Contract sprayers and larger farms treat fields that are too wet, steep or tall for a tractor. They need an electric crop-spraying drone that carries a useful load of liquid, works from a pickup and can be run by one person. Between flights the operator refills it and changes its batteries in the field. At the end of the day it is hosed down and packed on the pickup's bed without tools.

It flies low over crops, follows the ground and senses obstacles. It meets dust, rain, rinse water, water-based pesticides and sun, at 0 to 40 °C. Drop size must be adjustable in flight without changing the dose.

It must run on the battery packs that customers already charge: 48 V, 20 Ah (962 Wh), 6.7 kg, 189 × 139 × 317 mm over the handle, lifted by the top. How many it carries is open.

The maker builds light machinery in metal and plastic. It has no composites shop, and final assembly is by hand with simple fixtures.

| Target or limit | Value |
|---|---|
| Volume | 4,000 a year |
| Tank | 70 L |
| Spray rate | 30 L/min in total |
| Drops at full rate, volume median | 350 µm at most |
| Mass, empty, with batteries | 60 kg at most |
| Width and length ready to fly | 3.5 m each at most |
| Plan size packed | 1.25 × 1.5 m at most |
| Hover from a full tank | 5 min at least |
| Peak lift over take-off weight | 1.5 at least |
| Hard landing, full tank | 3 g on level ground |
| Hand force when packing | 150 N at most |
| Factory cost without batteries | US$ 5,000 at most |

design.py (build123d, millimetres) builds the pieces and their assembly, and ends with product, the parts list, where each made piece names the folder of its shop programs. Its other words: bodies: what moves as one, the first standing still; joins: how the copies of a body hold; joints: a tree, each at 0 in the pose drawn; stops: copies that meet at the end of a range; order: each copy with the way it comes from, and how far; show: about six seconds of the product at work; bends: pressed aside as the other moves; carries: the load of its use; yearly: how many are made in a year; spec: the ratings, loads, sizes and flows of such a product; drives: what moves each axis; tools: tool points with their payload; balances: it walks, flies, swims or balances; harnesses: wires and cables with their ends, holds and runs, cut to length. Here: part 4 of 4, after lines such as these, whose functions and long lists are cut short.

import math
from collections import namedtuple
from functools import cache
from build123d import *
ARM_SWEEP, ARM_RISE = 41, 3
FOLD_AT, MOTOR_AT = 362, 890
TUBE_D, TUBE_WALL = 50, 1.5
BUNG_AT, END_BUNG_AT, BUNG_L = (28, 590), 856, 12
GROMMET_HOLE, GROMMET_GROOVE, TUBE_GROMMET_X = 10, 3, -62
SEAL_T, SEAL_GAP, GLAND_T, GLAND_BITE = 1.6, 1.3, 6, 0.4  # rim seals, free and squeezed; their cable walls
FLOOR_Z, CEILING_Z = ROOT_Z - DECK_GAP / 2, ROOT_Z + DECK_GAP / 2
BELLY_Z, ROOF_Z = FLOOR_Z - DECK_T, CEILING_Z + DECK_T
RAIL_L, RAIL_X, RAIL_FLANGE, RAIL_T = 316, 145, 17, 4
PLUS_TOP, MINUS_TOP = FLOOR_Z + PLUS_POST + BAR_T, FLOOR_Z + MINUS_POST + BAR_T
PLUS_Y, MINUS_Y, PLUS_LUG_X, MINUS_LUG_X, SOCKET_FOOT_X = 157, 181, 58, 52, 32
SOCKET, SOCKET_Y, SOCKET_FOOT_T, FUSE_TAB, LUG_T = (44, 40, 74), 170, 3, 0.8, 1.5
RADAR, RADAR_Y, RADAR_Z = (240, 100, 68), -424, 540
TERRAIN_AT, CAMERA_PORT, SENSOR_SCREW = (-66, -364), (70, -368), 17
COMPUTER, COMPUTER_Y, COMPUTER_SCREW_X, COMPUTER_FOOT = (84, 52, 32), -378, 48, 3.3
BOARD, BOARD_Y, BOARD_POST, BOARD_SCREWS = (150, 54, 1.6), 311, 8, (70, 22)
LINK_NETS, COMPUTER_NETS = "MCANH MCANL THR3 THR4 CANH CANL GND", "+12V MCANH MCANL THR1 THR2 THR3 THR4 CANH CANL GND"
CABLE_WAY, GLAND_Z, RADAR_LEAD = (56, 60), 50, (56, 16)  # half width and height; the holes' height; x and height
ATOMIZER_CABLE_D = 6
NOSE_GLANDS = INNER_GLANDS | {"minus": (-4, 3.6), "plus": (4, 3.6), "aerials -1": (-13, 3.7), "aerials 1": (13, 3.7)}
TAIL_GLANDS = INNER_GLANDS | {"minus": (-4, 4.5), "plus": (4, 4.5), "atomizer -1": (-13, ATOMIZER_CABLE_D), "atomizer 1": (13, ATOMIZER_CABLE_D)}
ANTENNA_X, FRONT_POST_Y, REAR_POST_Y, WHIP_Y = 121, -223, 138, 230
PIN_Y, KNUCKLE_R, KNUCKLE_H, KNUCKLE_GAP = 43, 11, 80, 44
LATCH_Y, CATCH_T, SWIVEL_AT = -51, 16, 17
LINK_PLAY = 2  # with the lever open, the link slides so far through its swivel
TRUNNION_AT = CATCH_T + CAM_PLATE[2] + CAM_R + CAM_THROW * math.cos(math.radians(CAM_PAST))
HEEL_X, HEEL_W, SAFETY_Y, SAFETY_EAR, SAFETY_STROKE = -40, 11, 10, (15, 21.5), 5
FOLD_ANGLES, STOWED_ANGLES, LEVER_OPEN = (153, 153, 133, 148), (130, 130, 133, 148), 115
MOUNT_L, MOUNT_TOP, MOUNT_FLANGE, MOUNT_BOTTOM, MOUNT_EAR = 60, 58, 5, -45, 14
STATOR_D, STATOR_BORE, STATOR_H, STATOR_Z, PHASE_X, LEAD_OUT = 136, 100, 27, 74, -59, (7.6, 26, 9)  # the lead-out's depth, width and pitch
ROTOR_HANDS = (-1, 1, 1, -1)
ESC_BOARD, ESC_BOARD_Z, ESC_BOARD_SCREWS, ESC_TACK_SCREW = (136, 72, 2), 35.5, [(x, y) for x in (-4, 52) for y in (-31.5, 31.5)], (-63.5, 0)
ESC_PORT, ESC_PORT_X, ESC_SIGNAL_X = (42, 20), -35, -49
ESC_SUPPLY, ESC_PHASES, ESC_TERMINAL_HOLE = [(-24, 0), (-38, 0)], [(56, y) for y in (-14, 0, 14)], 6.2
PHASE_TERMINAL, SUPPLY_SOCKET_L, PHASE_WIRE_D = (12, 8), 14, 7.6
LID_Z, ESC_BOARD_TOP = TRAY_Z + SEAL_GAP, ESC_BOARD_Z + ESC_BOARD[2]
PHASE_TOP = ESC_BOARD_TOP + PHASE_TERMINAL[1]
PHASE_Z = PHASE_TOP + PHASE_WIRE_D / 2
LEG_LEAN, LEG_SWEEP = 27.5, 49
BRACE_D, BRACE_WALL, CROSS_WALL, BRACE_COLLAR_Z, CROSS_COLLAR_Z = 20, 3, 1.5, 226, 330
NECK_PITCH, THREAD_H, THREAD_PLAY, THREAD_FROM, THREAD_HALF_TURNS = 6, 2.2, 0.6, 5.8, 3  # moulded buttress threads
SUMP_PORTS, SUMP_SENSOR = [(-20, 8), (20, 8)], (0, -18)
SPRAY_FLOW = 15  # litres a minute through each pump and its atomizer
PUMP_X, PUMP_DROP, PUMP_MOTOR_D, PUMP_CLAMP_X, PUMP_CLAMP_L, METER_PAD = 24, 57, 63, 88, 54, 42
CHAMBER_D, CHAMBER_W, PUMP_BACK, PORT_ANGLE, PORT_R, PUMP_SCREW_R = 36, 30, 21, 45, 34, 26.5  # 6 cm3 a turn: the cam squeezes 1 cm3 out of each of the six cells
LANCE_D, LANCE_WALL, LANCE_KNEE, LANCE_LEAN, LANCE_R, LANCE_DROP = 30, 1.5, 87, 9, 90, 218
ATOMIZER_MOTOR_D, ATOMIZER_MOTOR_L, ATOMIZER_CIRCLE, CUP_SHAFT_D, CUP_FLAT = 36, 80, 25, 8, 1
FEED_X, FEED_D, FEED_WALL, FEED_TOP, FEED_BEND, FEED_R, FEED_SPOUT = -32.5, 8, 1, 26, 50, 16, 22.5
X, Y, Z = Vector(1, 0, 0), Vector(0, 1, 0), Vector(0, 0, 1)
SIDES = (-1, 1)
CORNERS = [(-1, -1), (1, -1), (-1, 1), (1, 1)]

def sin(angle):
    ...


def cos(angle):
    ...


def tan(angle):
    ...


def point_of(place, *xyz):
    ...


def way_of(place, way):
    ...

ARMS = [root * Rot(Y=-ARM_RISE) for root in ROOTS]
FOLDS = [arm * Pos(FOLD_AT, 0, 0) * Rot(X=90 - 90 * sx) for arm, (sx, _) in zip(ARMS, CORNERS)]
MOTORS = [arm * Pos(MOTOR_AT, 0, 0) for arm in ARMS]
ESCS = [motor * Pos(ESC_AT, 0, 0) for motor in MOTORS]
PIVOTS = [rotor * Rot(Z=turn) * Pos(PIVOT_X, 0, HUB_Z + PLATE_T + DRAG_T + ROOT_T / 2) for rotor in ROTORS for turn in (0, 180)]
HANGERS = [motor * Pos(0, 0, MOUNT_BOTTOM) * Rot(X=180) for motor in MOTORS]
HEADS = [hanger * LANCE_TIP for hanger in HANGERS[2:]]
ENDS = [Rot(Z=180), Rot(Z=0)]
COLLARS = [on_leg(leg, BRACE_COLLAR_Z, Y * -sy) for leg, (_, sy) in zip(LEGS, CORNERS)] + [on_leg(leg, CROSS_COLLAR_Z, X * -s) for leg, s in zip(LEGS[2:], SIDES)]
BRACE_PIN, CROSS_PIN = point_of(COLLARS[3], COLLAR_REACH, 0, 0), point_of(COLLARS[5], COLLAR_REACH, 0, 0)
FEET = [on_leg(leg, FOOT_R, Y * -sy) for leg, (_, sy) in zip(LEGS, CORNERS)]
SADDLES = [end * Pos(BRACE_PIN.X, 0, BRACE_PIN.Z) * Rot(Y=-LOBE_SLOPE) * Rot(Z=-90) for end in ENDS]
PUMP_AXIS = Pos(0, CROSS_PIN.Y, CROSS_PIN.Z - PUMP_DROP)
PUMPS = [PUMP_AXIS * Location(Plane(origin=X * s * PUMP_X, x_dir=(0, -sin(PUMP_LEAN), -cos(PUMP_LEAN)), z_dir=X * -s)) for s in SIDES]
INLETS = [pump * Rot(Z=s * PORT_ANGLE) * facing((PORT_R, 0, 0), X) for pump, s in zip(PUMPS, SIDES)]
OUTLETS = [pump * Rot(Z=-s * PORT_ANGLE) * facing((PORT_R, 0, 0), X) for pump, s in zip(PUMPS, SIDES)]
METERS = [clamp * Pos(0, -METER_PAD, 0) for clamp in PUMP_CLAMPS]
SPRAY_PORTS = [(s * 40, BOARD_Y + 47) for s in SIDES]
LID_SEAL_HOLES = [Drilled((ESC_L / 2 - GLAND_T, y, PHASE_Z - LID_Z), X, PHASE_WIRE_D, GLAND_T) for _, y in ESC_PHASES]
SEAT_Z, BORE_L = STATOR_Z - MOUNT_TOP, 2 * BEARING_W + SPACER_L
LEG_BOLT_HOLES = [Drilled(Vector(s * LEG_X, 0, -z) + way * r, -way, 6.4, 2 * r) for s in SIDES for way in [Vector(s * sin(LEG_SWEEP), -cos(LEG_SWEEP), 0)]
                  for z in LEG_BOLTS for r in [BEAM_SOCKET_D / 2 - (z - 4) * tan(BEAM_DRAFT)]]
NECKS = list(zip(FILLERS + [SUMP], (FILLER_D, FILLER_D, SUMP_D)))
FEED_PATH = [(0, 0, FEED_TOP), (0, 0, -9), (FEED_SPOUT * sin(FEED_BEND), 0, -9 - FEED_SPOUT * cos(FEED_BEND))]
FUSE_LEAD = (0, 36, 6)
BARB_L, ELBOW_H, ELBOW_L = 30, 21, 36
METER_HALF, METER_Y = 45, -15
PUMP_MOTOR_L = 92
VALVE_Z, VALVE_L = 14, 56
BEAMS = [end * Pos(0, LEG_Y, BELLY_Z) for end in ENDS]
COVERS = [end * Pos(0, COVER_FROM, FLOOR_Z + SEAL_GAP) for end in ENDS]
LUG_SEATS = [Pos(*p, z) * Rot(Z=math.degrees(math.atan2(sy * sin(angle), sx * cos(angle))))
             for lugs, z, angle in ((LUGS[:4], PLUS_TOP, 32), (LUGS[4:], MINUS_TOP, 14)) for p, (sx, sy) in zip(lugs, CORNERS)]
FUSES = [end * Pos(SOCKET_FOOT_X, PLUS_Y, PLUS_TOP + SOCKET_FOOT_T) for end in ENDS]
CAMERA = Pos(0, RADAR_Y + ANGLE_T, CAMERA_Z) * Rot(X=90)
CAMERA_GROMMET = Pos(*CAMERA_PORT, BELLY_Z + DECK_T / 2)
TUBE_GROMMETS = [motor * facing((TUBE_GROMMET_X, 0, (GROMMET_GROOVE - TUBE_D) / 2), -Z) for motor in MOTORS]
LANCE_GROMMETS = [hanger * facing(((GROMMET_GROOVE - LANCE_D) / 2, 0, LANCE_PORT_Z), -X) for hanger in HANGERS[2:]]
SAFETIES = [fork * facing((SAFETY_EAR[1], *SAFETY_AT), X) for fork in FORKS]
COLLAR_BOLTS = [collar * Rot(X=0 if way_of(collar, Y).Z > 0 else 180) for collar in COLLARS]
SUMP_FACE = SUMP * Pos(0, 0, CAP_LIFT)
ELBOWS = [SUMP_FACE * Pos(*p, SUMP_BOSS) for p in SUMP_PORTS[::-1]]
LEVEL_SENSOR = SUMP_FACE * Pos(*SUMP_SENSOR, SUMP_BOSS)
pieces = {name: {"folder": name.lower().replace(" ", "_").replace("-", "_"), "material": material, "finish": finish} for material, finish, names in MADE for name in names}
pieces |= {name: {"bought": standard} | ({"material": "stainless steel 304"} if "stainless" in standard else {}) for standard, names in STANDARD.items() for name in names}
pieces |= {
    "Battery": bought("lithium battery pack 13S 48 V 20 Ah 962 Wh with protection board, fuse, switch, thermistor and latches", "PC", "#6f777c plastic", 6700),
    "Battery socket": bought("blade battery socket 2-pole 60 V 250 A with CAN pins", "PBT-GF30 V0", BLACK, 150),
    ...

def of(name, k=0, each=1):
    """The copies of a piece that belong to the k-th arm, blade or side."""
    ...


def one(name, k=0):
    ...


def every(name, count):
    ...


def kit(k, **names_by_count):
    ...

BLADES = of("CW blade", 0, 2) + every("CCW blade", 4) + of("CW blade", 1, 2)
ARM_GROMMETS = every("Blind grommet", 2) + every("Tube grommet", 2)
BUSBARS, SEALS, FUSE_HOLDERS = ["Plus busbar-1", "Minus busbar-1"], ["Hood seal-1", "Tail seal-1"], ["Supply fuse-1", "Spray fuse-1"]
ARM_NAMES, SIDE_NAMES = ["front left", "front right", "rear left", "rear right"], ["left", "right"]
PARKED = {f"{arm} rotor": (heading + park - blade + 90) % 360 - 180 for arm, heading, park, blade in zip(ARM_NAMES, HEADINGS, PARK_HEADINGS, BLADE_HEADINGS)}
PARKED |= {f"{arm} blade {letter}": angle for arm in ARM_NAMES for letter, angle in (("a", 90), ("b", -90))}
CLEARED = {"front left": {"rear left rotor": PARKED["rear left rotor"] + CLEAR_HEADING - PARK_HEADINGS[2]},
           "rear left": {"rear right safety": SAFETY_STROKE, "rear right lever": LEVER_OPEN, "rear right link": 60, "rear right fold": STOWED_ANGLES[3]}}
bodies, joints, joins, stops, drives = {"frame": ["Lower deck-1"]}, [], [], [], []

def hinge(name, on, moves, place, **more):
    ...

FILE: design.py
for k, arm in enumerate(ARM_NAMES):
    outer, swivel, link, pull, lever, safety, rotor = (f"{arm} {word}" for word in ("arm", "swivel", "link", "pull", "lever", "safety", "rotor"))
    bodies[outer] = kit(k, ones=["Outer tube", "Fold socket", "End bung", "Motor mount", "Mount bolt", "Mount nut", "End cap", "Controller tray", "Port seal", "Controller board", "Controller screw", "Lid seal",
                                 "Controller lid", "Thermal pad", "Motor base", "Stator", "Bearing spacer"],
                        twos=["Fold bush", "Pinch screw", "End cap screw", "Hanger screw", "Controller strap", "Supply socket", "Bearing outer ring"],
                        threes=["Phase terminal", "Phase screw"], fours=["Lid screw", "Strap screw", "Motor screw"])
    bodies[outer] += kit(2 * k + 1, ones=["Lock screw", "Cable bung"], twos=["Ear screw"])
    bodies[outer] += kit(k, ones=["Tie-down loop", "Blind grommet"]) if k < 2 else kit(
        k - 2, ones=["Tube grommet", "Lance socket", "Lance", "Lance bush", "Lance grommet", "Atomizer head", "Atomizer motor", "Feed pipe", "Drip valve"], twos=["Lance bolt", "Lance nut", "Head screw", "Atomizer screw"])
    bodies[swivel] = of("Link swivel", k)
    bodies[link], bodies[lever], bodies[safety] = kit(k, ones=["Link spring", "Latch link", "Link set screw", "Trunnion"]), of("Latch lever", k), of("Safety pin", k)
    bodies[rotor] = kit(k, ones=["Bell", "Magnet ring", "Motor shaft", "Shaft spacer", "Shaft washer", "Shaft screw"], twos=["Bearing inner ring", "Blade plate", "Blade bolt", "Blade nut"], fours=["Hub screw", "Drag washer"])
    # The latch locks the arm only when it is spread; folded, it lies free and is strapped for the road
    hinge(f"{arm} fold", "frame", outer, FOLDS[k] * Pos(0, PIN_Y, 0), range=[0, FOLD_ANGLES[k]], after=PARKED | CLEARED.get(arm, {}) | {safety: SAFETY_STROKE, lever: LEVER_OPEN, link: 60}, holds_by=[one("Latch lever", k), one("Cam plate", k)])
    seat, opened = FOLDS[k] * Pos(SWIVEL_AT, LATCH_Y, 0), {safety: SAFETY_STROKE, lever: LEVER_OPEN}
    hinge(link, outer, swivel, seat, range=[0, 116], after=opened, holds_by="hand")
    joints.append({"name": pull, "type": "slide", "on": swivel, "moves": link, "at": seat.position, "axis": way_of(seat, X), "range": [0, LINK_PLAY], "after": opened, "holds_by": "hand"})
    stops += [{"joint": pull, "at": 0, "between": kit(k, ones=["Link spring", "Link swivel"])}, {"joint": pull, "at": LINK_PLAY, "between": kit(k, ones=["Latch lever", "Fold fork"])}]
    hinge(lever, link, lever, FOLDS[k] * Pos(-TRUNNION_AT, LATCH_Y, 0), range=[0, 122], after={safety: SAFETY_STROKE}, holds_by=[one("Latch lever", k), one("Safety pin", k)])
    plunger = kit(k, ones=["Safety pin", "Safety plunger"])
    joints.append({"name": safety, "type": "slide", "on": "frame", "moves": safety, "at": SAFETIES[k].position, "axis": way_of(SAFETIES[k], Z), "range": [0, SAFETY_STROKE], "holds_by": plunger})
    stops += [{"joint": safety, "at": at, "between": plunger} for at in (0, SAFETY_STROKE)]
    hinge(rotor, outer, rotor, MOTORS[k] * Pos(0, 0, MOUNT_TOP + BORE_L / 2))
    stops += [{"joint": f"{arm} fold", "at": 0, "between": [one("Fold socket", k), one("Fold fork", k)]}, {"joint": lever, "at": 0, "between": [one("Latch lever", k), one("Fold fork", k)]}]
    drives.append({"joint": rotor, "by": [one("Stator", k), one("Magnet ring", k)], "rated": 26, "peak": 41, "speed": 12000})
    joins += [[one(a, k), one(b, k), how] for a, b, how in (("Fold fork", "Inner tube", "clamp"), ("Fold socket", "Outer tube", "clamp"), ("Motor mount", "Outer tube", "clamp"),
                                                            ("Stator", "Motor base", "glue"), ("Magnet ring", "Bell", "glue"), ("Motor shaft", "Bell", "press"), ("Thermal pad", "Controller lid", "glue"),
                                                            ("End bung", "Outer tube", "press"), ("Port seal", "Controller tray", "press"), ("Lid seal", "Controller tray", "glue"))]
    joins += [[terminal, one("Controller board", k), "solder"] for terminal in kit(k, twos=["Supply socket"], threes=["Phase terminal"])] + [[ARM_GROMMETS[k], one("Outer tube", k), "press"]]
    for n in (2 * k, 2 * k + 1):
        name = f"{arm} blade {'ab'[n % 2]}"
        bodies[name] = [BLADES[n], one("Blade bush", n)]
        hinge(name, rotor, name, PIVOTS[n], range=sorted(ROTOR_HANDS[k] * angle for angle in (-134, 131)), holds_by=[one("Drag washer", 2 * n), BLADES[n]])
        joins += [[one("Blade bush", n), BLADES[n], "press"], [one("Root dowel", n), one("Root clamp", n), "press"], [one("Cable bung", n), one(("Inner tube", "Outer tube")[n % 2], k), "press"]]
        joins += [[one(a, n), one(b, k), how] for a, b, how in (("Root clamp", "Inner tube", "clamp"), ("Fold bush", "Fold socket", "press"), ("Controller strap", "Outer tube", "clamp"),
                                                                ("Bearing outer ring", "Motor base", "press"), ("Bearing inner ring", "Motor shaft", "press"))]
    joins += [[one("Foot", k), one("Leg", k), "press"], ["Tank-1", one("Tank insert", k), "overmould"], [one("Brace collar", k), one("Leg", k), "clamp"]]

for k, side in enumerate(SIDE_NAMES):
    pump, atomizer = f"{side} pump", f"{side} atomizer"
    bodies[pump], bodies[atomizer] = kit(k, ones=["Pump shaft", "Impeller hub", "Impeller"]), kit(k, ones=["Atomizer shaft", "Atomizer cup", "Cup screw"])
    hinge(pump, "frame", pump, PUMPS[k] * Pos(0, 0, -PUMP_BACK))
    hinge(atomizer, f"rear {side} arm", atomizer, HEADS[k])
    drives += [{"joint": pump, "by": kit(k, ones=["Pump motor", "Pump shaft"]), "rated": 0.5, "peak": 1.2, "speed": 18000},
               {"joint": atomizer, "by": kit(k, ones=["Atomizer motor", "Atomizer shaft"]), "rated": 0.3, "peak": 0.6, "speed": 96000}]  # throws the full 15 L/min at 11,000 rpm, and 7.5 L/min at 16,000
    joins += [[one(a, k), one(b, k), how] for a, b, how in (("Pump clamp", "Pump motor", "clamp"), ("Shaft seal", "Pump body", "press"), ("Impeller", "Impeller hub", "overmould"), ("Vent valve", "Filler cap", "press"),
                                                            ("Lance grommet", "Lance", "press"), ("Lance bush", "Lance", "glue"), ("Feed pipe", "Atomizer head", "glue"), ("Drip valve", "Feed pipe", "press"))]  # the valve grips the pipe with a push-in collet
    joins += [[one("Pump clamp", k), "Cross tube-1", "clamp"], [one("Brace collar", 4 + k), one("Leg", 2 + k), "clamp"], [one("Battery", k), "Battery guide-1", "snap"]]  # the pack's latches are sprung and its handle draws them in

CLOSURES = {f"{side} filler cap": (kit(k, ones=["Filler cap", "Vent valve"]), one("Filler gasket", k)) for k, side in enumerate(SIDE_NAMES)} | {"sump ring": (["Sump ring-1"], "Sump plate-1")}
for (name, (cap, seat)), (neck, _) in zip(CLOSURES.items(), NECKS):
    bodies[name] = cap
    joints.append({"name": name, "type": "screw", "on": "frame", "moves": name, "at": neck.position, "axis": way_of(neck, Z), "pitch": NECK_PITCH, "range": [0, 720], "comes_out": True, "holds_by": [cap[0], seat]})
joins.append(["Sump strainer-1", "Tank-1", "press"])
joins += [[nut, bar, "press"] for k, bar in enumerate(BUSBARS) for nut in of("Terminal nut", k, 4)]
joins += [[one("Lug boot", n), one("Terminal screw", n), "press"] for n in range(8)]
joins += [[seal, "Lower deck-1", "glue"] for seal in SEALS]
joins += [[plug, "Upper deck-1", "press"] for plug in every("Blanking plug", 12)] + [[grommet, "Lower deck-1", "press"] for grommet in every("Deck grommet", 2) + ["Camera grommet-1"]]


# Order of assembly

def put(names, way=None, travel=40, frame=Location()):
    step = {"put": [names] if isinstance(names, str) else names}
    return step if way is None else step | {"from": way_of(frame, way), "travel": travel}


def group(name, steps, way, travel, frame=Location()):
    return [{"group": name, "steps": steps}, put(f"@{name}", way, travel, frame)]


def motor_steps(k):
    at = MOTORS[k]
    rings = [kit(n, ones=["Bearing outer ring", "Bearing inner ring"]) for n in (2 * k, 2 * k + 1)]
    return [put(one("Motor base", k)), put(rings[0], -Z, 60, at), put(kit(k, ones=["Bearing spacer", "Shaft spacer"]), -Z, 50, at), put(rings[1], -Z, 20, at), put(one("Stator", k), Z, 50, at),
            *group(f"{ARM_NAMES[k]} bell", [put(one("Bell", k)), put(one("Magnet ring", k), -Z, 50, at), put(one("Motor shaft", k), Z, 95, at)], Z, 70, at),
            put(one("Shaft washer", k), -Z, 10, at), put(one("Shaft screw", k), -Z, 25, at)]


def arm_steps(k):
    at, fold, name = ARMS[k], FOLDS[k], ARM_NAMES[k]
    latch = [put(one("Latch lever", k)), put(one("Trunnion", k), Z, 30, fold)]
    board = [put(one("Controller board", k)), put(of("Phase terminal", k, 3), Z, 20, at), put(of("Supply socket", k, 2), -Z, 20, at)]
    return [put(one("Fold socket", k)), put(one("Fold bush", 2 * k), -Z, 45, at), put(one("Fold bush", 2 * k + 1), Z, 45, at), put(one("Fold fork", k), -X, 30, at),
            put(one("Fold pin", k), Z, 100, at), put(one("Fold nut", k), -Z, 20, at),
            put(one("Cam plate", k), -X, 10, at), put(of("Cam plate screw", k, 2), -X, 15, at),
            put(one("Link swivel", k), Z, 60, at), *group(f"{name} latch", latch, (-X - Y).normalized(), 70, fold), *group(f"{name} link set", [put(one("Latch link", k)), put(one("Link spring", k), -X, 75, at)], X, 110, at),
            put(one("Link set screw", k), Z, 20, fold), put(kit(k, ones=["Safety plunger", "Safety pin"]), Z, 25, fold),
            put(one("Inner tube", k), -X, 90, at), put(one("Outer tube", k), X, 75, at), put(one("Cable bung", 2 * k), -X, 85, at), put(one("Cable bung", 2 * k + 1), X, 400, at),
            put(ARM_GROMMETS[k], -Z, 15, at), put(one("End bung", k), X, 140, at),
            put(of("Lock screw", k, 2), Z, 25, fold),
            put(of("Ear screw", k, 4), -Y, 80, fold),
            put(one("Motor mount", k), X, 130, at), put(kit(k, ones=["Mount bolt"], twos=["Pinch screw"]), -Y, 95, at), put(one("Mount nut", k), Y, 30, at),
            put(one("End cap", k), X, 65, at), put(one("End cap screw", 2 * k), -Y, 30, at), put(one("End cap screw", 2 * k + 1), Y, 30, at),
            put(one("Controller tray", k), Z, 40, at), put(one("Port seal", k), Z, 20, at), put(one("Lid seal", k), Z, 20, at),
            *group(f"{name} board", board, Z, 45, at), put(one("Controller screw", k), Z, 30, at),
            *group(f"{name} motor", motor_steps(k), Z, 30, at), put(of("Motor screw", k, 4), -Z, 25, at), put(of("Phase screw", k, 3), Z, 20, at),
            *group(f"{name} lid", [put(one("Controller lid", k)), put(one("Thermal pad", k), -Z, 25, at)], Z, 40, at), put(of("Lid screw", k, 4), -Z, 60, at),
            put(of("Controller strap", k, 2), -Z, 40, at), put(of("Strap screw", k, 4), -Z, 70, at)] + hanger_steps(k)


def hanger_steps(k):
    at, n = HANGERS[k], k - 2
    steps = [put(one("Tie-down loop", k) if k < 2 else one("Lance socket", n), Z, 20, at), put(of("Hanger screw", k, 2), Z, 100, at)]
    if k < 2:
        return steps
    head = HEADS[n]
    atomizer = [put(kit(n, ones=["Atomizer motor", "Atomizer shaft"])), put(one("Atomizer head", n), -Z, 150, head), put(of("Atomizer screw", n, 2), -Z, 35, head),
                put(one("Feed pipe", n), -Z, 50, head), put(one("Drip valve", n), Z, 75, head), put(one("Atomizer cup", n), -Z, 25, head), put(one("Cup screw", n), -Z, 25, head)]
    return steps + [put(one("Lance", n), Z, 60, at), put(one("Lance grommet", n), -X, 15, at), put(of("Lance bolt", n, 2), Y, 60, at), put(of("Lance nut", n, 2), -Y, 20, at), put(one("Lance bush", n), -Z, 40, head),
                    *group(f"{SIDE_NAMES[n]} atomizer set", atomizer, -Z, 40, head), put(one("Head screw", 2 * n), -Y, 20, head), put(one("Head screw", 2 * n + 1), Y, 20, head)]


def rotor_steps(k):
    at, pair = MOTORS[k], (2 * k, 2 * k + 1)
    return [put(one("Blade plate", pair[0]), Z, 20, at), put(of("Hub screw", k, 4), Z, 30, at), put([one("Drag washer", 2 * n) for n in pair], Z, 20, at),
            put([BLADES[n] for n in pair], Z, 40, at), put(of("Blade bush", k, 2), Z, 30, at), put([one("Drag washer", 2 * n + 1) for n in pair], Z, 20, at),
            put(one("Blade plate", pair[1]), Z, 20, at)] + [put(one("Blade nut", n), X, 40, PIVOTS[n]) for n in pair] + [put(of("Blade bolt", k, 2), Z, 45, at)]


def pump_steps(k):
    at = PUMPS[k]
    impeller = [put(one("Impeller hub", k)), put(one("Impeller", k), Z, 30, at)]  # they leave the mould as one
    head = [put(one("Pump body", k)), put(one("Shaft seal", k), -Z, 15, at), put(one("Inlet union", k), Z, 20, INLETS[k]), put(one("Outlet union", k), Z, 20, OUTLETS[k]),
            put(kit(k, ones=["Pump motor", "Pump shaft"]), -Z, 40, at), *group(f"{SIDE_NAMES[k]} impeller", impeller, Z, 35, at),
            put(one("Pump O-ring", k), Z, 10, at), put(one("Pump cover", k), Z, 10, at),
            put(of("Pump screw", k, 4), Z, 50, at), put(one("Pump clamp", k), -Z, 65, at), put(one("Flow meter", k), -Y, 20), put(of("Meter screw", k, 2), -Y, 45)]
    return group(f"{SIDE_NAMES[k]} pump set", head, -Z, 170, at) + [put(of("Pump clamp screw", k, 2), Y, 45)]


def trestle_steps(end):
    """A cradle beam with its two legs."""
    steps = [put(one("Cradle beam", end)), put(of("Leg", end, 2), -Z, 75)]
    for n in (0, 1):
        way, k = LEG_BOLT_HOLES[2 * n].along, 2 * end + n
        steps += [put(of("Leg bolt", k, 2), way, 60, BEAMS[end]), put(of("Leg nut", k, 2), -way, 20, BEAMS[end])]
        for c in [k + 2, k] if end else [k]:
            steps += [put(one("Brace collar", c), -Z, 360, COLLARS[c]), put(one("Collar screw", c), Y, 25, COLLARS[c])]
        steps.append(put(one("Foot", k), -Z, 45, FEET[k]))
    return steps


def collar_steps(collars):
    return [step for c in collars for step in (put(one("Collar bolt", c), Y, 40, COLLAR_BOLTS[c]), put(one("Collar nut", c), -Y, 12, COLLAR_BOLTS[c]))]


def spray_module_steps():
    caps = [put(cap[0], Z, 3 * NECK_PITCH, neck) | {"lead": NECK_PITCH, "at": neck.position} for (cap, _), (neck, _) in zip(CLOSURES.values(), NECKS)]
    inserts = [put(of("Tank insert", k, 2), -Z, 25, at) for k, at in enumerate(SADDLES)]  # they leave the mould in the tank
    steps = [put("Tank-1"), *inserts, put("Sump strainer-1", -Z, 65), put("Sump gasket-1", -Z, 20), put("Sump plate-1", -Z, 20),
             put(every("Filler strainer", 2), Z, 90), put(every("Filler gasket", 2), Z, 20),
             *caps, put(every("Vent valve", 2), Z, 20), put(every("Sump elbow", 2) + ["Level sensor-1"], -Z, 20)]
    for k, at in enumerate(SADDLES):
        brace = [put(one("Brace", k)), put(one("Tank saddle", k), Y, 330), put(of("Saddle bolt", k, 2), Y, 70, at), put(of("Saddle nut", k, 2), -Y, 15, at)]
        steps += [*group(f"{SIDE_NAMES[k]} brace", brace, -Z, 150), put(of("Tank washer", k, 2), -Z, 20, at), put(of("Tank screw", k, 2), -Z, 40, at)]
    pumps = group("pumps", [put("Cross tube-1")] + pump_steps(0) + pump_steps(1), Vector(0, tan(LEG_LEAN) * sin(LEG_SWEEP), -1).normalized(), 50)
    return steps + group("front trestle", trestle_steps(0), -Y, 160) + group("rear trestle", trestle_steps(1) + pumps + collar_steps([4, 5]), Y, 120) + collar_steps(range(4))


roof = [put("Upper deck-1"), put(every("Antenna", 4) + every("Whip antenna", 2), Z, 20), put(every("Antenna nut", 6), -Z, 15), put(every("Antenna post", 4), Z, 140),
        put(every("Post screw", 4)[::2], -X, 20), put(every("Post screw", 4)[1::2], X, 20)]
order = [
    put("Lower deck-1"), put(every("Side rail", 2), Z), put(every("Battery stirrup", 2), -Z), put(every("Stirrup screw", 8), -Z),
    put(every("Plus insulator", 3) + every("Minus insulator", 3) + every("Board post", 8) + every("Deck grommet", 2) + ["Camera grommet-1"] + SEALS, Z), put(every("Insulator nut", 6), -Z, 20),
    *[step for k in (1, 0) for step in group(f"busbar {k + 1}", [put(BUSBARS[k]), put(of("Terminal nut", k, 4), -Z, 10)], Z, 70)],
    put(every("Battery socket", 2), Z, 70), put(FUSE_HOLDERS, Z, 70), put(every("Socket screw", 4) + every("Busbar screw", 2), Z, 70),
    put("Radar bracket-1", -Z), put(every("Bracket screw", 4), Z), put("Radar-1", -Y), put(every("Radar screw", 2), Y, 20),
    *group("camera set", [put("Camera bracket-1"), put("Camera-1", -Y), put(every("Camera screw", 2), Y, 20)], -Z, 60), put(every("Camera bracket screw", 2), Y, 25),
    put("Terrain radar-1", -Z), put(every("Sensor screw", 2), Z),
    put(["Distribution board-1", "Spray board-1", "Flight computer-1"], Z), put(every("Board screw", 8) + every("Computer screw", 2), Z),
    put(every("Root clamp", 8)[::2], Z, 80), *[put(one("Root dowel", 2 * k), Z, 40, ARMS[k]) for k in range(4)],
    *[step for k, arm in enumerate(ARM_NAMES) for step in group(f"{arm} arm set", arm_steps(k), Z, 80, ARMS[k]) + [put(one(name, 2 * k + 1), Z, 40, ARMS[k]) for name in ("Root clamp", "Root dowel")]],
    put(every("Terminal screw", 8), Z, 70), put(every("Lug boot", 8), Z, 70),
    *group("roof", roof, Z, 50), put(every("Root bolt", 6) + every("Nose bolt", 2) + every("Rail screw", 8), Z, 110), put(every("Nose bar", 2), -Z, 30), put(every("Root nut", 8), -Z, 20),
    put("Battery guide-1", Z, 110), put(every("Guide screw", 4), Z),
    *group("spray module", spray_module_steps(), -Z, 320), put(every("Cradle screw", 4) + every("Cradle bolt", 8), Z, 100), put(every("Blanking plug", 12), Z, 20),
    put(["Hood-1", "Tail cover-1"], Z, 90), put(every("Hood screw", 4) + every("Cover screw", 4), Z), put("Carrying bow-1", Z, 90),
    *[{"put": [one("Bow screw", k)], "path": [Z * -36, X * s * 150]} for k, s in enumerate(SIDES)],
    *[step for k in range(4) for step in rotor_steps(k)],
    put(every("Battery", 2), Z, 280),
]

# Wiring
#
# 48 V, 340 A in a loaded hover: two packs in parallel, each with its own fuse and switch, through the sockets to the busbars.
#   Rotor motors, 85 A each: arm harness to the controller board, whose bridge drives the phase wires. No encoder and no brake.
#     A phase carries 90 A over a flight, 120 A with a full tank, and 210 A for seconds.
#   Nose supply: a 20 A fuse on the plus bar, then AWG14 to the board. Tail supply, 25.1 A at most: a 30 A fuse, then AWG12.
#   Atomizer motors, 8.6 A each at most, with their own drivers: 12 A fuses on the spray board, a cable with AWG16 power cores through the arm and the lance.
#   Pump motors, 3.9 A each at most, with their own drivers: 5 A fuses on the spray board, pump cables.
# 12 V, 1.7 A, from the distribution board: flight computer, radar and terrain radar, each on its own lead.
# 5 V: flow meters and level sensor from the spray board (0.1 A), camera from the flight computer (0.4 A).
# The motor CAN bus joins only the flight computer and the four controllers, and each controller has a PWM line of its own as a backup.
# A second CAN bus joins flight computer, radars, packs and spray board. Pumps and atomizers take PWM from the spray board.
# There is no stop button on board: a radio command disarms the controllers, and the packs' switches cut all power.
harnesses, COLOURS = [], ["red", "yellow", "green", "white", "blue", "brown", "orange", "grey", "violet"]


def end(copy, by, frame, at, out, row=None, **more):
    return {"on": copy, "by": by, "at": point_of(frame, *at), "out": way_of(frame, Vector(out).normalized()), **({"row": way_of(frame, row)} if row else {}), **more}


def tie(copy, frame, at, along):
    return {"tie": copy, "at": point_of(frame, *at), "along": way_of(frame, Vector(along).normalized())}


def tape(copy, at, along):
    return {"by": "tape", "on": copy, "at": at, "along": along}


def breakout(frame, at, along):
    return {"at": point_of(frame, *at), "along": way_of(frame, Vector(along).normalized())}


def gland(k, name):
    """A hole in the cable wall of the nose's or the tail's seal."""
    return breakout(COVERS[k], ((NOSE_GLANDS, TAIL_GLANDS)[k][name][0], GLAND_T / 2, GLAND_Z), Y) | {"by": SEALS[k]}


def cable(kind, start, finish, nets, amps, power_size="", **more):
    """Cores pin to pin; the first and the ground carry the current, and may be thicker."""
    names, colours, cores = nets.split(), iter(COLOURS), []
    for pin, net in enumerate(names, 1):
        colour, power = "black" if net == "GND" else next(colours), net in (names[0], "GND")
        cores.append([net, str(pin), str(pin), f"{colour} {power_size}".strip() if power else colour, amps if power else 0.05])
    return {"kind": kind, "from": start, "to": finish, **more, "cores": cores}


def harness(name, after, ends, runs, **parts):
    harnesses.append({"name": name.capitalize(), "after": after, "ends": ends, "runs": runs, **parts})


WORLD, BOARDS = Location(), ["Distribution board-1", "Spray board-1"]
SUCTION_HOSE, DELIVERY_HOSE = ({"kind": f"black EPDM hose {d}x{bore}", "d": d, "finish": "black rubber"} for d, bore in ((20, 16), (13, 10)))
HOSE_R = DELIVERY_HOSE["d"] / 2 + 0.3

for k, (arm, (sx, sy)) in enumerate(zip(ARM_NAMES, CORNERS)):
    hub, hand, last, esc = k // 2, sx * sy, {"after": "Terminal screw-1"}, ESCS[k]
    ends = {name: end(one("Terminal screw", n), "ring M5", LUG_SEATS[n], (0, 0, 0), X, Z, after=one("Terminal screw", n)) for name, n in (("plus", k), ("minus", k + 4))}
    ends |= {f"{name} plug": end(socket, "bullet", esc, (*p, ESC_BOARD_Z - SUPPLY_SOCKET_L), -Z, amps=150, mm2=16, keyed="red and black sleeves")
             for name, socket, p in zip(("plus", "minus"), of("Supply socket", k, 2), ESC_SUPPLY)}
    ends |= {"bus": {"board": BOARDS[hub], "ref": f"J{2 + k % 2}", "keyed": "reaches only its own socket", "fitted_in_place": True} | last, "controller": {"board": one("Controller board", k), "ref": "J6"}}
    holds = {"wall": gland(hub, f"arm {hand}") | last} | {name: breakout(ARMS[k], (x, 0, 0), X) | {"by": bung} for name, x, bung in zip(("root", "tip"), BUNG_AT, of("Cable bung", k, 2))}
    runs = [["plus", 107, "root"], ["minus", 100, "root"], ["bus", 52, "wall", 205, (sx * 44, sy * 208, 586), point_of(ARMS[k], -58, 12 * hand, 14), "root"],
            {"via": ["root", 650, *(point_of(ARMS[k], FOLD_AT + 120 * n, -12 * sx * (-1) ** n, 0) for n in range(-2, 2)), "tip"], "cover": "braid"},
            ["tip", 127, point_of(esc, -50, -8, -14), "plus plug"], ["tip", 113, point_of(esc, -62, 2, -16), "minus plug"], ["tip", 110, point_of(esc, -75, 8, -4), "controller"]]
    cables = [{"kind": "4x0.14 screened cable", "d": 3.2, "from": "bus", "to": "controller",
               "cores": [[net, str(pin), str(pin), colour, 0.05] for pin, (net, colour) in enumerate(zip(("MCANH", "MCANL", f"THR{k + 1}>THR", "GND>THRRTN"), COLOURS[1:]), 1)]}]
    if hub:
        n = k - 2
        ends |= {"spray": {"board": BOARDS[1], "ref": f"J{11 + n}", "keyed": "coloured sleeves", "fitted_in_place": True} | last,
                 "atomizer": end(one("Atomizer motor", n), "M12 power 4", HEADS[n], (0, 0, 3 + ATOMIZER_MOTOR_L), Z, X, fitted_in_place=True)}
        holds |= {"spray wall": gland(1, f"atomizer {sx}") | last, "tube": breakout(TUBE_GROMMETS[k], (0, 0, 0), Z) | {"by": ARM_GROMMETS[k]},
                  "lance": breakout(LANCE_GROMMETS[n], (0, 0, 0), -Z) | {"by": one("Lance grommet", n), "after": one("Lance grommet", n)}}
        runs += [["spray", 55, "spray wall", 220, (sx * 30, sy * 215, 594), point_of(ARMS[k], -56, 8 * hand, 18), "root"],
                 ["tip", 265, point_of(esc, ESC_PORT_X, 15, -4), point_of(MOTORS[k], TUBE_GROMMET_X - 30, 0, 4), "tube", 115, "lance", 129, point_of(HANGERS[k], 9, 0, 88), "atomizer"]]
        cables.append(cable("4x0.34 cable", "spray", "atomizer", f"ATOM{n + 1} PWM{n + 3} GND TACH{n + 3}", 8.6, "AWG16", d=ATOMIZER_CABLE_D))
    harness(f"{arm} arm", one("Port seal", k), ends, runs, holds=holds, cables=cables,
            wires=[["+48V", "plus.1", "plus plug.1", "16 mm2 silicone red", 85], ["GND", "minus.1", "minus plug.1", "16 mm2 silicone black", 85]])
    for n, (phase, screw, hole) in enumerate(zip("UVW", of("Phase screw", k, 3), LID_SEAL_HOLES)):
        harness(f"{arm} phase {phase}", screw, {"controller": end(screw, "ring M5", esc, (*ESC_PHASES[n], PHASE_TOP), X, Z, fitted_in_place=True),
                                                "motor": end(one("Stator", k), "lead", MOTORS[k], (PHASE_X - LEAD_OUT[0] / 2, (n - 1) * LEAD_OUT[2], PHASE_Z), -X)},
                [["controller", 43, point_of(esc * Pos(GLAND_T / 2, 0, LID_Z), *hole.at), "motor"]], wires=[[phase, "controller.1", "motor.1", "16 mm2 silicone black", 90]])

for k, (word, at, gauge, amps, inside) in enumerate(zip(("nose", "tail"), ENDS, ("AWG14", "AWG12"), (0.6, 25.1), (40, 42))):
    ends = {"plus": end(FUSE_HOLDERS[k], "lead", FUSES[k], FUSE_LEAD, Y), "minus": end(one("Socket screw", k + 2), "ring M5", at, (-SOCKET_FOOT_X, MINUS_Y, MINUS_TOP + SOCKET_FOOT_T), Y, Z),
            "board": {"board": BOARDS[k], "ref": "J1", "fitted_in_place": True}}
    harness(f"{word} supply", "Board screw-1", ends, [["plus", 95, "plus wall", inside, "board"], ["minus", 100, "minus wall", inside, "board"]], holds={f"{pole} wall": gland(k, pole) for pole in ("plus", "minus")},
            wires=[["+48V", "plus.1", "board.2", f"{gauge} silicone red", amps], ["GND", "minus.1", "board.1", f"{gauge} silicone black", amps]])
    harness(f"{word} battery data", "Board screw-1", {"socket": end(one("Battery socket", k), "lead", at, (14, SOCKET_Y + SOCKET[1] / 2, 566), Y, X), "board": {"board": BOARDS[k], "ref": "J5", "fitted_in_place": True}},
            [["socket", 95, "wall", 52, "board"]], holds={"wall": gland(k, "battery")}, cables=[cable("3x0.14 screened cable", "socket", "board", "CANH CANL GND", 0.05, d=3)])

LINK_X, LINK_Z = RAIL_X - 4.2, 590
harness("bus link", "Terminal screw-1", {word: {"board": board, "ref": "J4", "fitted_in_place": True} for word, board in zip(("nose", "tail"), BOARDS)},
        [["nose", 52, "nose wall", 280, (38, -178, 598), (100, -152, 598), "front", 132, "rear", 300, (100, 152, 598), (42, 172, 598), (15, 215, 598), "tail wall", 52, "tail"]],
        holds={word: tape("Side rail-2", (LINK_X, s * 65, LINK_Z), Y) for word, s in zip(("front", "rear"), SIDES)} | {f"{word} wall": gland(k, "link") for k, word in enumerate(("nose", "tail"))},
        cables=[cable("7x0.14 screened cable", "nose", "tail", LINK_NETS, 0.05, d=4.2)])

COMPUTER_AT, COAX_Z = Pos(0, COMPUTER_Y, FLOOR_Z), CEILING_Z - 4.5
for name, unit, ref, amps, way in (("radar", end("Radar-1", "lead", WORLD, (-RADAR_LEAD[0], RADAR_Y, FLOOR_Z + SEAL_GAP + RADAR_LEAD[1]), Y, X), "J6", 0.7, [120, (-52, -375, 578)]),
                                   ("terrain radar", end("Terrain radar-1", "lead", WORLD, (*TERRAIN_AT, BELLY_Z), Z, X), "J7", 0.2, [145, (-63, -348, 578)])):
    harness(name, "Board screw-1", {"unit": unit, "board": {"board": BOARDS[0], "ref": ref, "keyed": "like pins on both radar sockets", "fitted_in_place": True}}, [["unit", *way, "board"]],
            cables=[cable("4x0.14 screened cable", "unit", "board", "RADAR12 CANH CANL GND", amps, d=3.2)])
harness("computer", "Board screw-1", {"unit": end("Flight computer-1", "JST PH 10", COMPUTER_AT, (COMPUTER[0] / 2, 10, 24), X, Y), "board": {"board": BOARDS[0], "ref": "J8"}},
        [{"via": ["unit", 90, (66, -354, 578), (56, -336, 580), "board"], "cover": "twisted"}],
        wires=[[net, f"unit.{pin}", f"board.{pin}", f"AWG24 silicone {colour}", 0.9 if net in ("+12V", "GND") else 0.05] for pin, (net, colour) in enumerate(zip(COMPUTER_NETS.split(), COLOURS + ["black"]), 1)])
harness("camera", "Board screw-1", {"camera": end("Camera-1", "lead", CAMERA, (0, 0, 0), -Z, X), "computer": end("Flight computer-1", "JST GH 4", COMPUTER_AT, (COMPUTER[0] / 2, -17, 24), X, Y, fitted_in_place=True)},
        [["camera", 135, (35, -378, 480), "deck", 155, (80, -380, 566), "computer"]], holds={"deck": breakout(CAMERA_GROMMET, (0, 0, 0), Z) | {"by": "Camera grommet-1"}},
        cables=[cable("4x0.08 screened cable", "camera", "computer", "USB5V D- D+ GND", 0.4, d=2.8)])

for k, (side, s) in enumerate(zip(SIDE_NAMES, SIDES)):
    arm, under = k + 2, CEILING_Z - 2.6
    inward = Vector(-s * cos(ARM_SWEEP), -sin(ARM_SWEEP), 0)
    aerials = {"whip": end(one("Whip antenna", k), "lead", Pos(s * ANTENNA_X, WHIP_Y, COAX_Z), inward * 3, inward),
               "rear": end(one("Antenna", k + 2), "lead", Pos(s * ANTENNA_X, REAR_POST_Y, COAX_Z), -Y * 3, -Y),
               "front": end(one("Antenna", k), "lead", Pos(s * ANTENNA_X, FRONT_POST_Y, COAX_Z) * Rot(X=180), inward * 3, inward)}
    plugs = {f"{name} plug": end("Flight computer-1", "SMA", COMPUTER_AT, (s * (6 + 12 * n), COMPUTER[1] / 2, 26), Y, after="@roof", fitted_in_place=True, keyed="coloured sleeves") for n, name in enumerate(aerials)}
    harness(f"{side} antennas", "Antenna-1", aerials | plugs,
            [["whip", 72, "corner", 92, (s * 100, 152, under), "aft"], ["rear", 42, "aft"], ["aft", 101, "middle", 101, "fore", 148, (s * 96, -153, under), "bay"], ["front", 120, (s * 76, -184, under), "bay"],
             ["bay", 75, "wall"]] + [["wall", 75, plug] for plug in plugs],
            holds={name: tape("Upper deck-1", (s * x, y, under), -Y) for name, x, y in (("corner", 82, 175), ("aft", 116, 95), ("middle", 116, -5), ("fore", 116, -105), ("bay", 34, -215))}
            | {"wall": gland(0, f"aerials {-s}") | {"after": "@roof"}},
            cables=[{"kind": "coax RG178", "d": 1.8, "from": name, "to": f"{name} plug"} for name in aerials])

    sockets = {"pump plug": f"J{6 + k}", "meter plug": f"J{8 + k}"} | ({"level plug": "J10"} if k else {})
    units = {"pump": end(one("Pump motor", k), "lead", PUMP_AXIS, (s * (PUMP_X + PUMP_BACK + PUMP_MOTOR_L - 9), 0, 0) + Vector(0, cos(50), sin(50)) * PUMP_MOTOR_D / 2, (0, cos(50), sin(50)), X),
             "meter": end(one("Flow meter", k), "lead", METERS[k], (-s * 14, METER_Y, 12), X * -s, Z)}
    units |= {"level": end("Level sensor-1", "lead", LEVEL_SENSOR, (0, 9, 28), Y, X)} if k else {}
    grommet = Vector(*SPRAY_PORTS[k], BELLY_Z)
    harness(f"{side} pump", "Cradle screw-1", units | {name: {"board": BOARDS[1], "ref": ref, "keyed": "coloured sleeves", "fitted_in_place": True} for name, ref in sockets.items()},
            [[name, length, "tube"] for name, length in zip(units, (105, 110, 505))] + [{"via": ["tube", 286, grommet - Z * 25, grommet, "fan"], "cover": "braid"}]
            + [["fan", length, (s * x, BOARD_Y + 33, 588), name] for name, (length, x) in zip(sockets, ((64, 33), (68, 43), (72, 50)))],
            holds={"tube": tie("Cross tube-1", WORLD, (s * 45, CROSS_PIN.Y + BRACE_D / 2 + 4.6, CROSS_PIN.Z), (-s * 0.5, 0, 1)), "fan": breakout(WORLD, grommet + Z * 33, Z)},
            cables=[cable("4x0.5 cable", "pump", "pump plug", f"PUMP{k + 1} PWM{k + 1} GND TACH{k + 1}", 3.9, d=5), cable("3x0.14 cable", "meter", "meter plug", f"+5V FLOW{k + 1} GND", 0.05, d=3)]
            + ([cable("3x0.14 cable", "level", "level plug", "+5V LEVEL GND", 0.05, d=3)] if k else []))

    harness(f"{side} suction hose", "Collar nut-4", {"sump": end(one("Sump elbow", k), "fitting", ELBOWS[k], (0, ELBOW_L, ELBOW_H), Y), "pump": end(one("Inlet union", k), "fitting", INLETS[k], (0, 0, BARB_L), Z)},
            [["sump", 243, "pump"]], cables=[SUCTION_HOSE | {"from": "sump", "to": "pump"}])
    harness(f"{side} meter hose", "Collar nut-4", {"pump": end(one("Outlet union", k), "fitting", OUTLETS[k], (0, 0, BARB_L), Z), "meter": end(one("Flow meter", k), "fitting", METERS[k], (0, METER_Y, -METER_HALF), -Z)},
            [["pump", 335, (s * 52, 262, 100), "meter"]], cables=[DELIVERY_HOSE | {"from": "pump", "to": "meter"}])
    beside = TUBE_D / 2 + HOSE_R
    harness(f"{side} delivery hose", "Cradle screw-1", {"meter": end(one("Flow meter", k), "fitting", METERS[k], (0, METER_Y, METER_HALF), Z), "valve": end(one("Drip valve", k), "fitting", HEADS[k], (FEED_X, 0, VALVE_Z + VALVE_L), Z)},
            [["meter", 350, (s * 100, 235, 440), (s * 135, 270, 510), "root", 104, "inner", 278, point_of(ARMS[arm], FOLD_AT, s * 46, 55), "outer", 552,
              point_of(ESCS[arm], 0, s * 48, 0), point_of(MOTORS[arm], -50, s * 42, -6), point_of(MOTORS[arm], -12, s * 36, -70), point_of(MOTORS[arm], -14, s * 26, -105), "lance", 112, "valve"]],
            holds={"root": tie(one("Inner tube", arm), ARMS[arm], (135, s * beside, 0), (1, 0, 0.35)), "inner": tie(one("Inner tube", arm), ARMS[arm], (FOLD_AT - 130, s * beside * cos(60), beside * sin(60)), X),
                   "outer": tie(one("Outer tube", arm), ARMS[arm], (FOLD_AT + 130, s * beside * cos(60), beside * sin(60)), X), "lance": tie(one("Lance", k), HEADS[k], (-LANCE_D / 2 - HOSE_R, 0, 180), -Z)},
            cables=[DELIVERY_HOSE | {"from": "meter", "to": "valve"}])

rotors = {f"{arm} rotor": hand * 360 * 2 + PARKED[f"{arm} rotor"] for arm, hand in zip(ARM_NAMES, ROTOR_HANDS)}
spray = {f"{side} {unit}": s * 360 * turns for side, s in zip(SIDE_NAMES, SIDES) for unit, turns in (("pump", 2), ("atomizer", 3))}
folds = [{f"{arm} fold": angle} for arm, angle in zip(ARM_NAMES, STOWED_ANGLES)]
show = [{"move": rotors | spray, "seconds": 2.5, "steady": True}, {"move": {f"{arm} safety": SAFETY_STROKE for arm in ARM_NAMES}, "seconds": 0.1},
        {"move": {name: angle for name, angle in PARKED.items() if "blade" in name} | {f"{arm} lever": LEVER_OPEN for arm in ARM_NAMES}, "seconds": 0.7},
        {"move": {f"{arm} link": 60 for arm in ARM_NAMES}, "seconds": 0.3},
        {"move": folds[3], "seconds": 0.8}, {"move": folds[2], "seconds": 0.8}, {"move": folds[0] | folds[1], "seconds": 0.8}]

PEAK_THRUST = 540
loads = [{"on": "Motor base-1", "newtons": PEAK_THRUST, "way": way_of(MOTORS[0], Z), "at": point_of(MOTORS[0], 0, 0, MOUNT_TOP)}, {"joint": "front left rotor", "newton_metres": 41}, {"in": "Pump body-1", "bar": 2}]
flows = [{"of": "water", "bar": 0.04, "in": point_of(SUMP_FACE, *SUMP_PORTS[1], 1), "out": point_of(ELBOWS[0], 0, ELBOW_L - 2, ELBOW_H), "bore": 9, "litres_a_minute": SPRAY_FLOW},
         {"of": "water", "bar": 2, "in": point_of(HEADS[0], FEED_X, 0, VALVE_Z + VALVE_L - 2), "out": point_of(HEADS[0] * Pos(FEED_X - 1, 0, 1), *FEED_PATH[-1]), "bore": 5, "litres_a_minute": SPRAY_FLOW}]

product = {
    "name": "Agricultural spraying drone, 70 L",
    "yearly": 4000,
    "pieces": pieces,
    "bodies": bodies,
    "joins": joins,
    "joints": joints,
    "stops": stops,
    "drives": drives,
    "bends": [kit(k, ones=["Impeller", "Pump body"]) for k in (0, 1)],
    "balances": True,
    "tools": [{"on": "Tank-1", "at": [0, -42, 305], "payload_kg": 70}],
    "carries": [{"on": ["Tank-1"], "newtons": 690}],
    "order": order,
    "harnesses": harnesses,
    "show": show,
    "spec": {"grams": 54000, "volts": 48, "spray_litres_a_minute": len(SIDES) * SPRAY_FLOW, "loads": loads, "flows": flows},  # empty, with both packs; an estimate
}
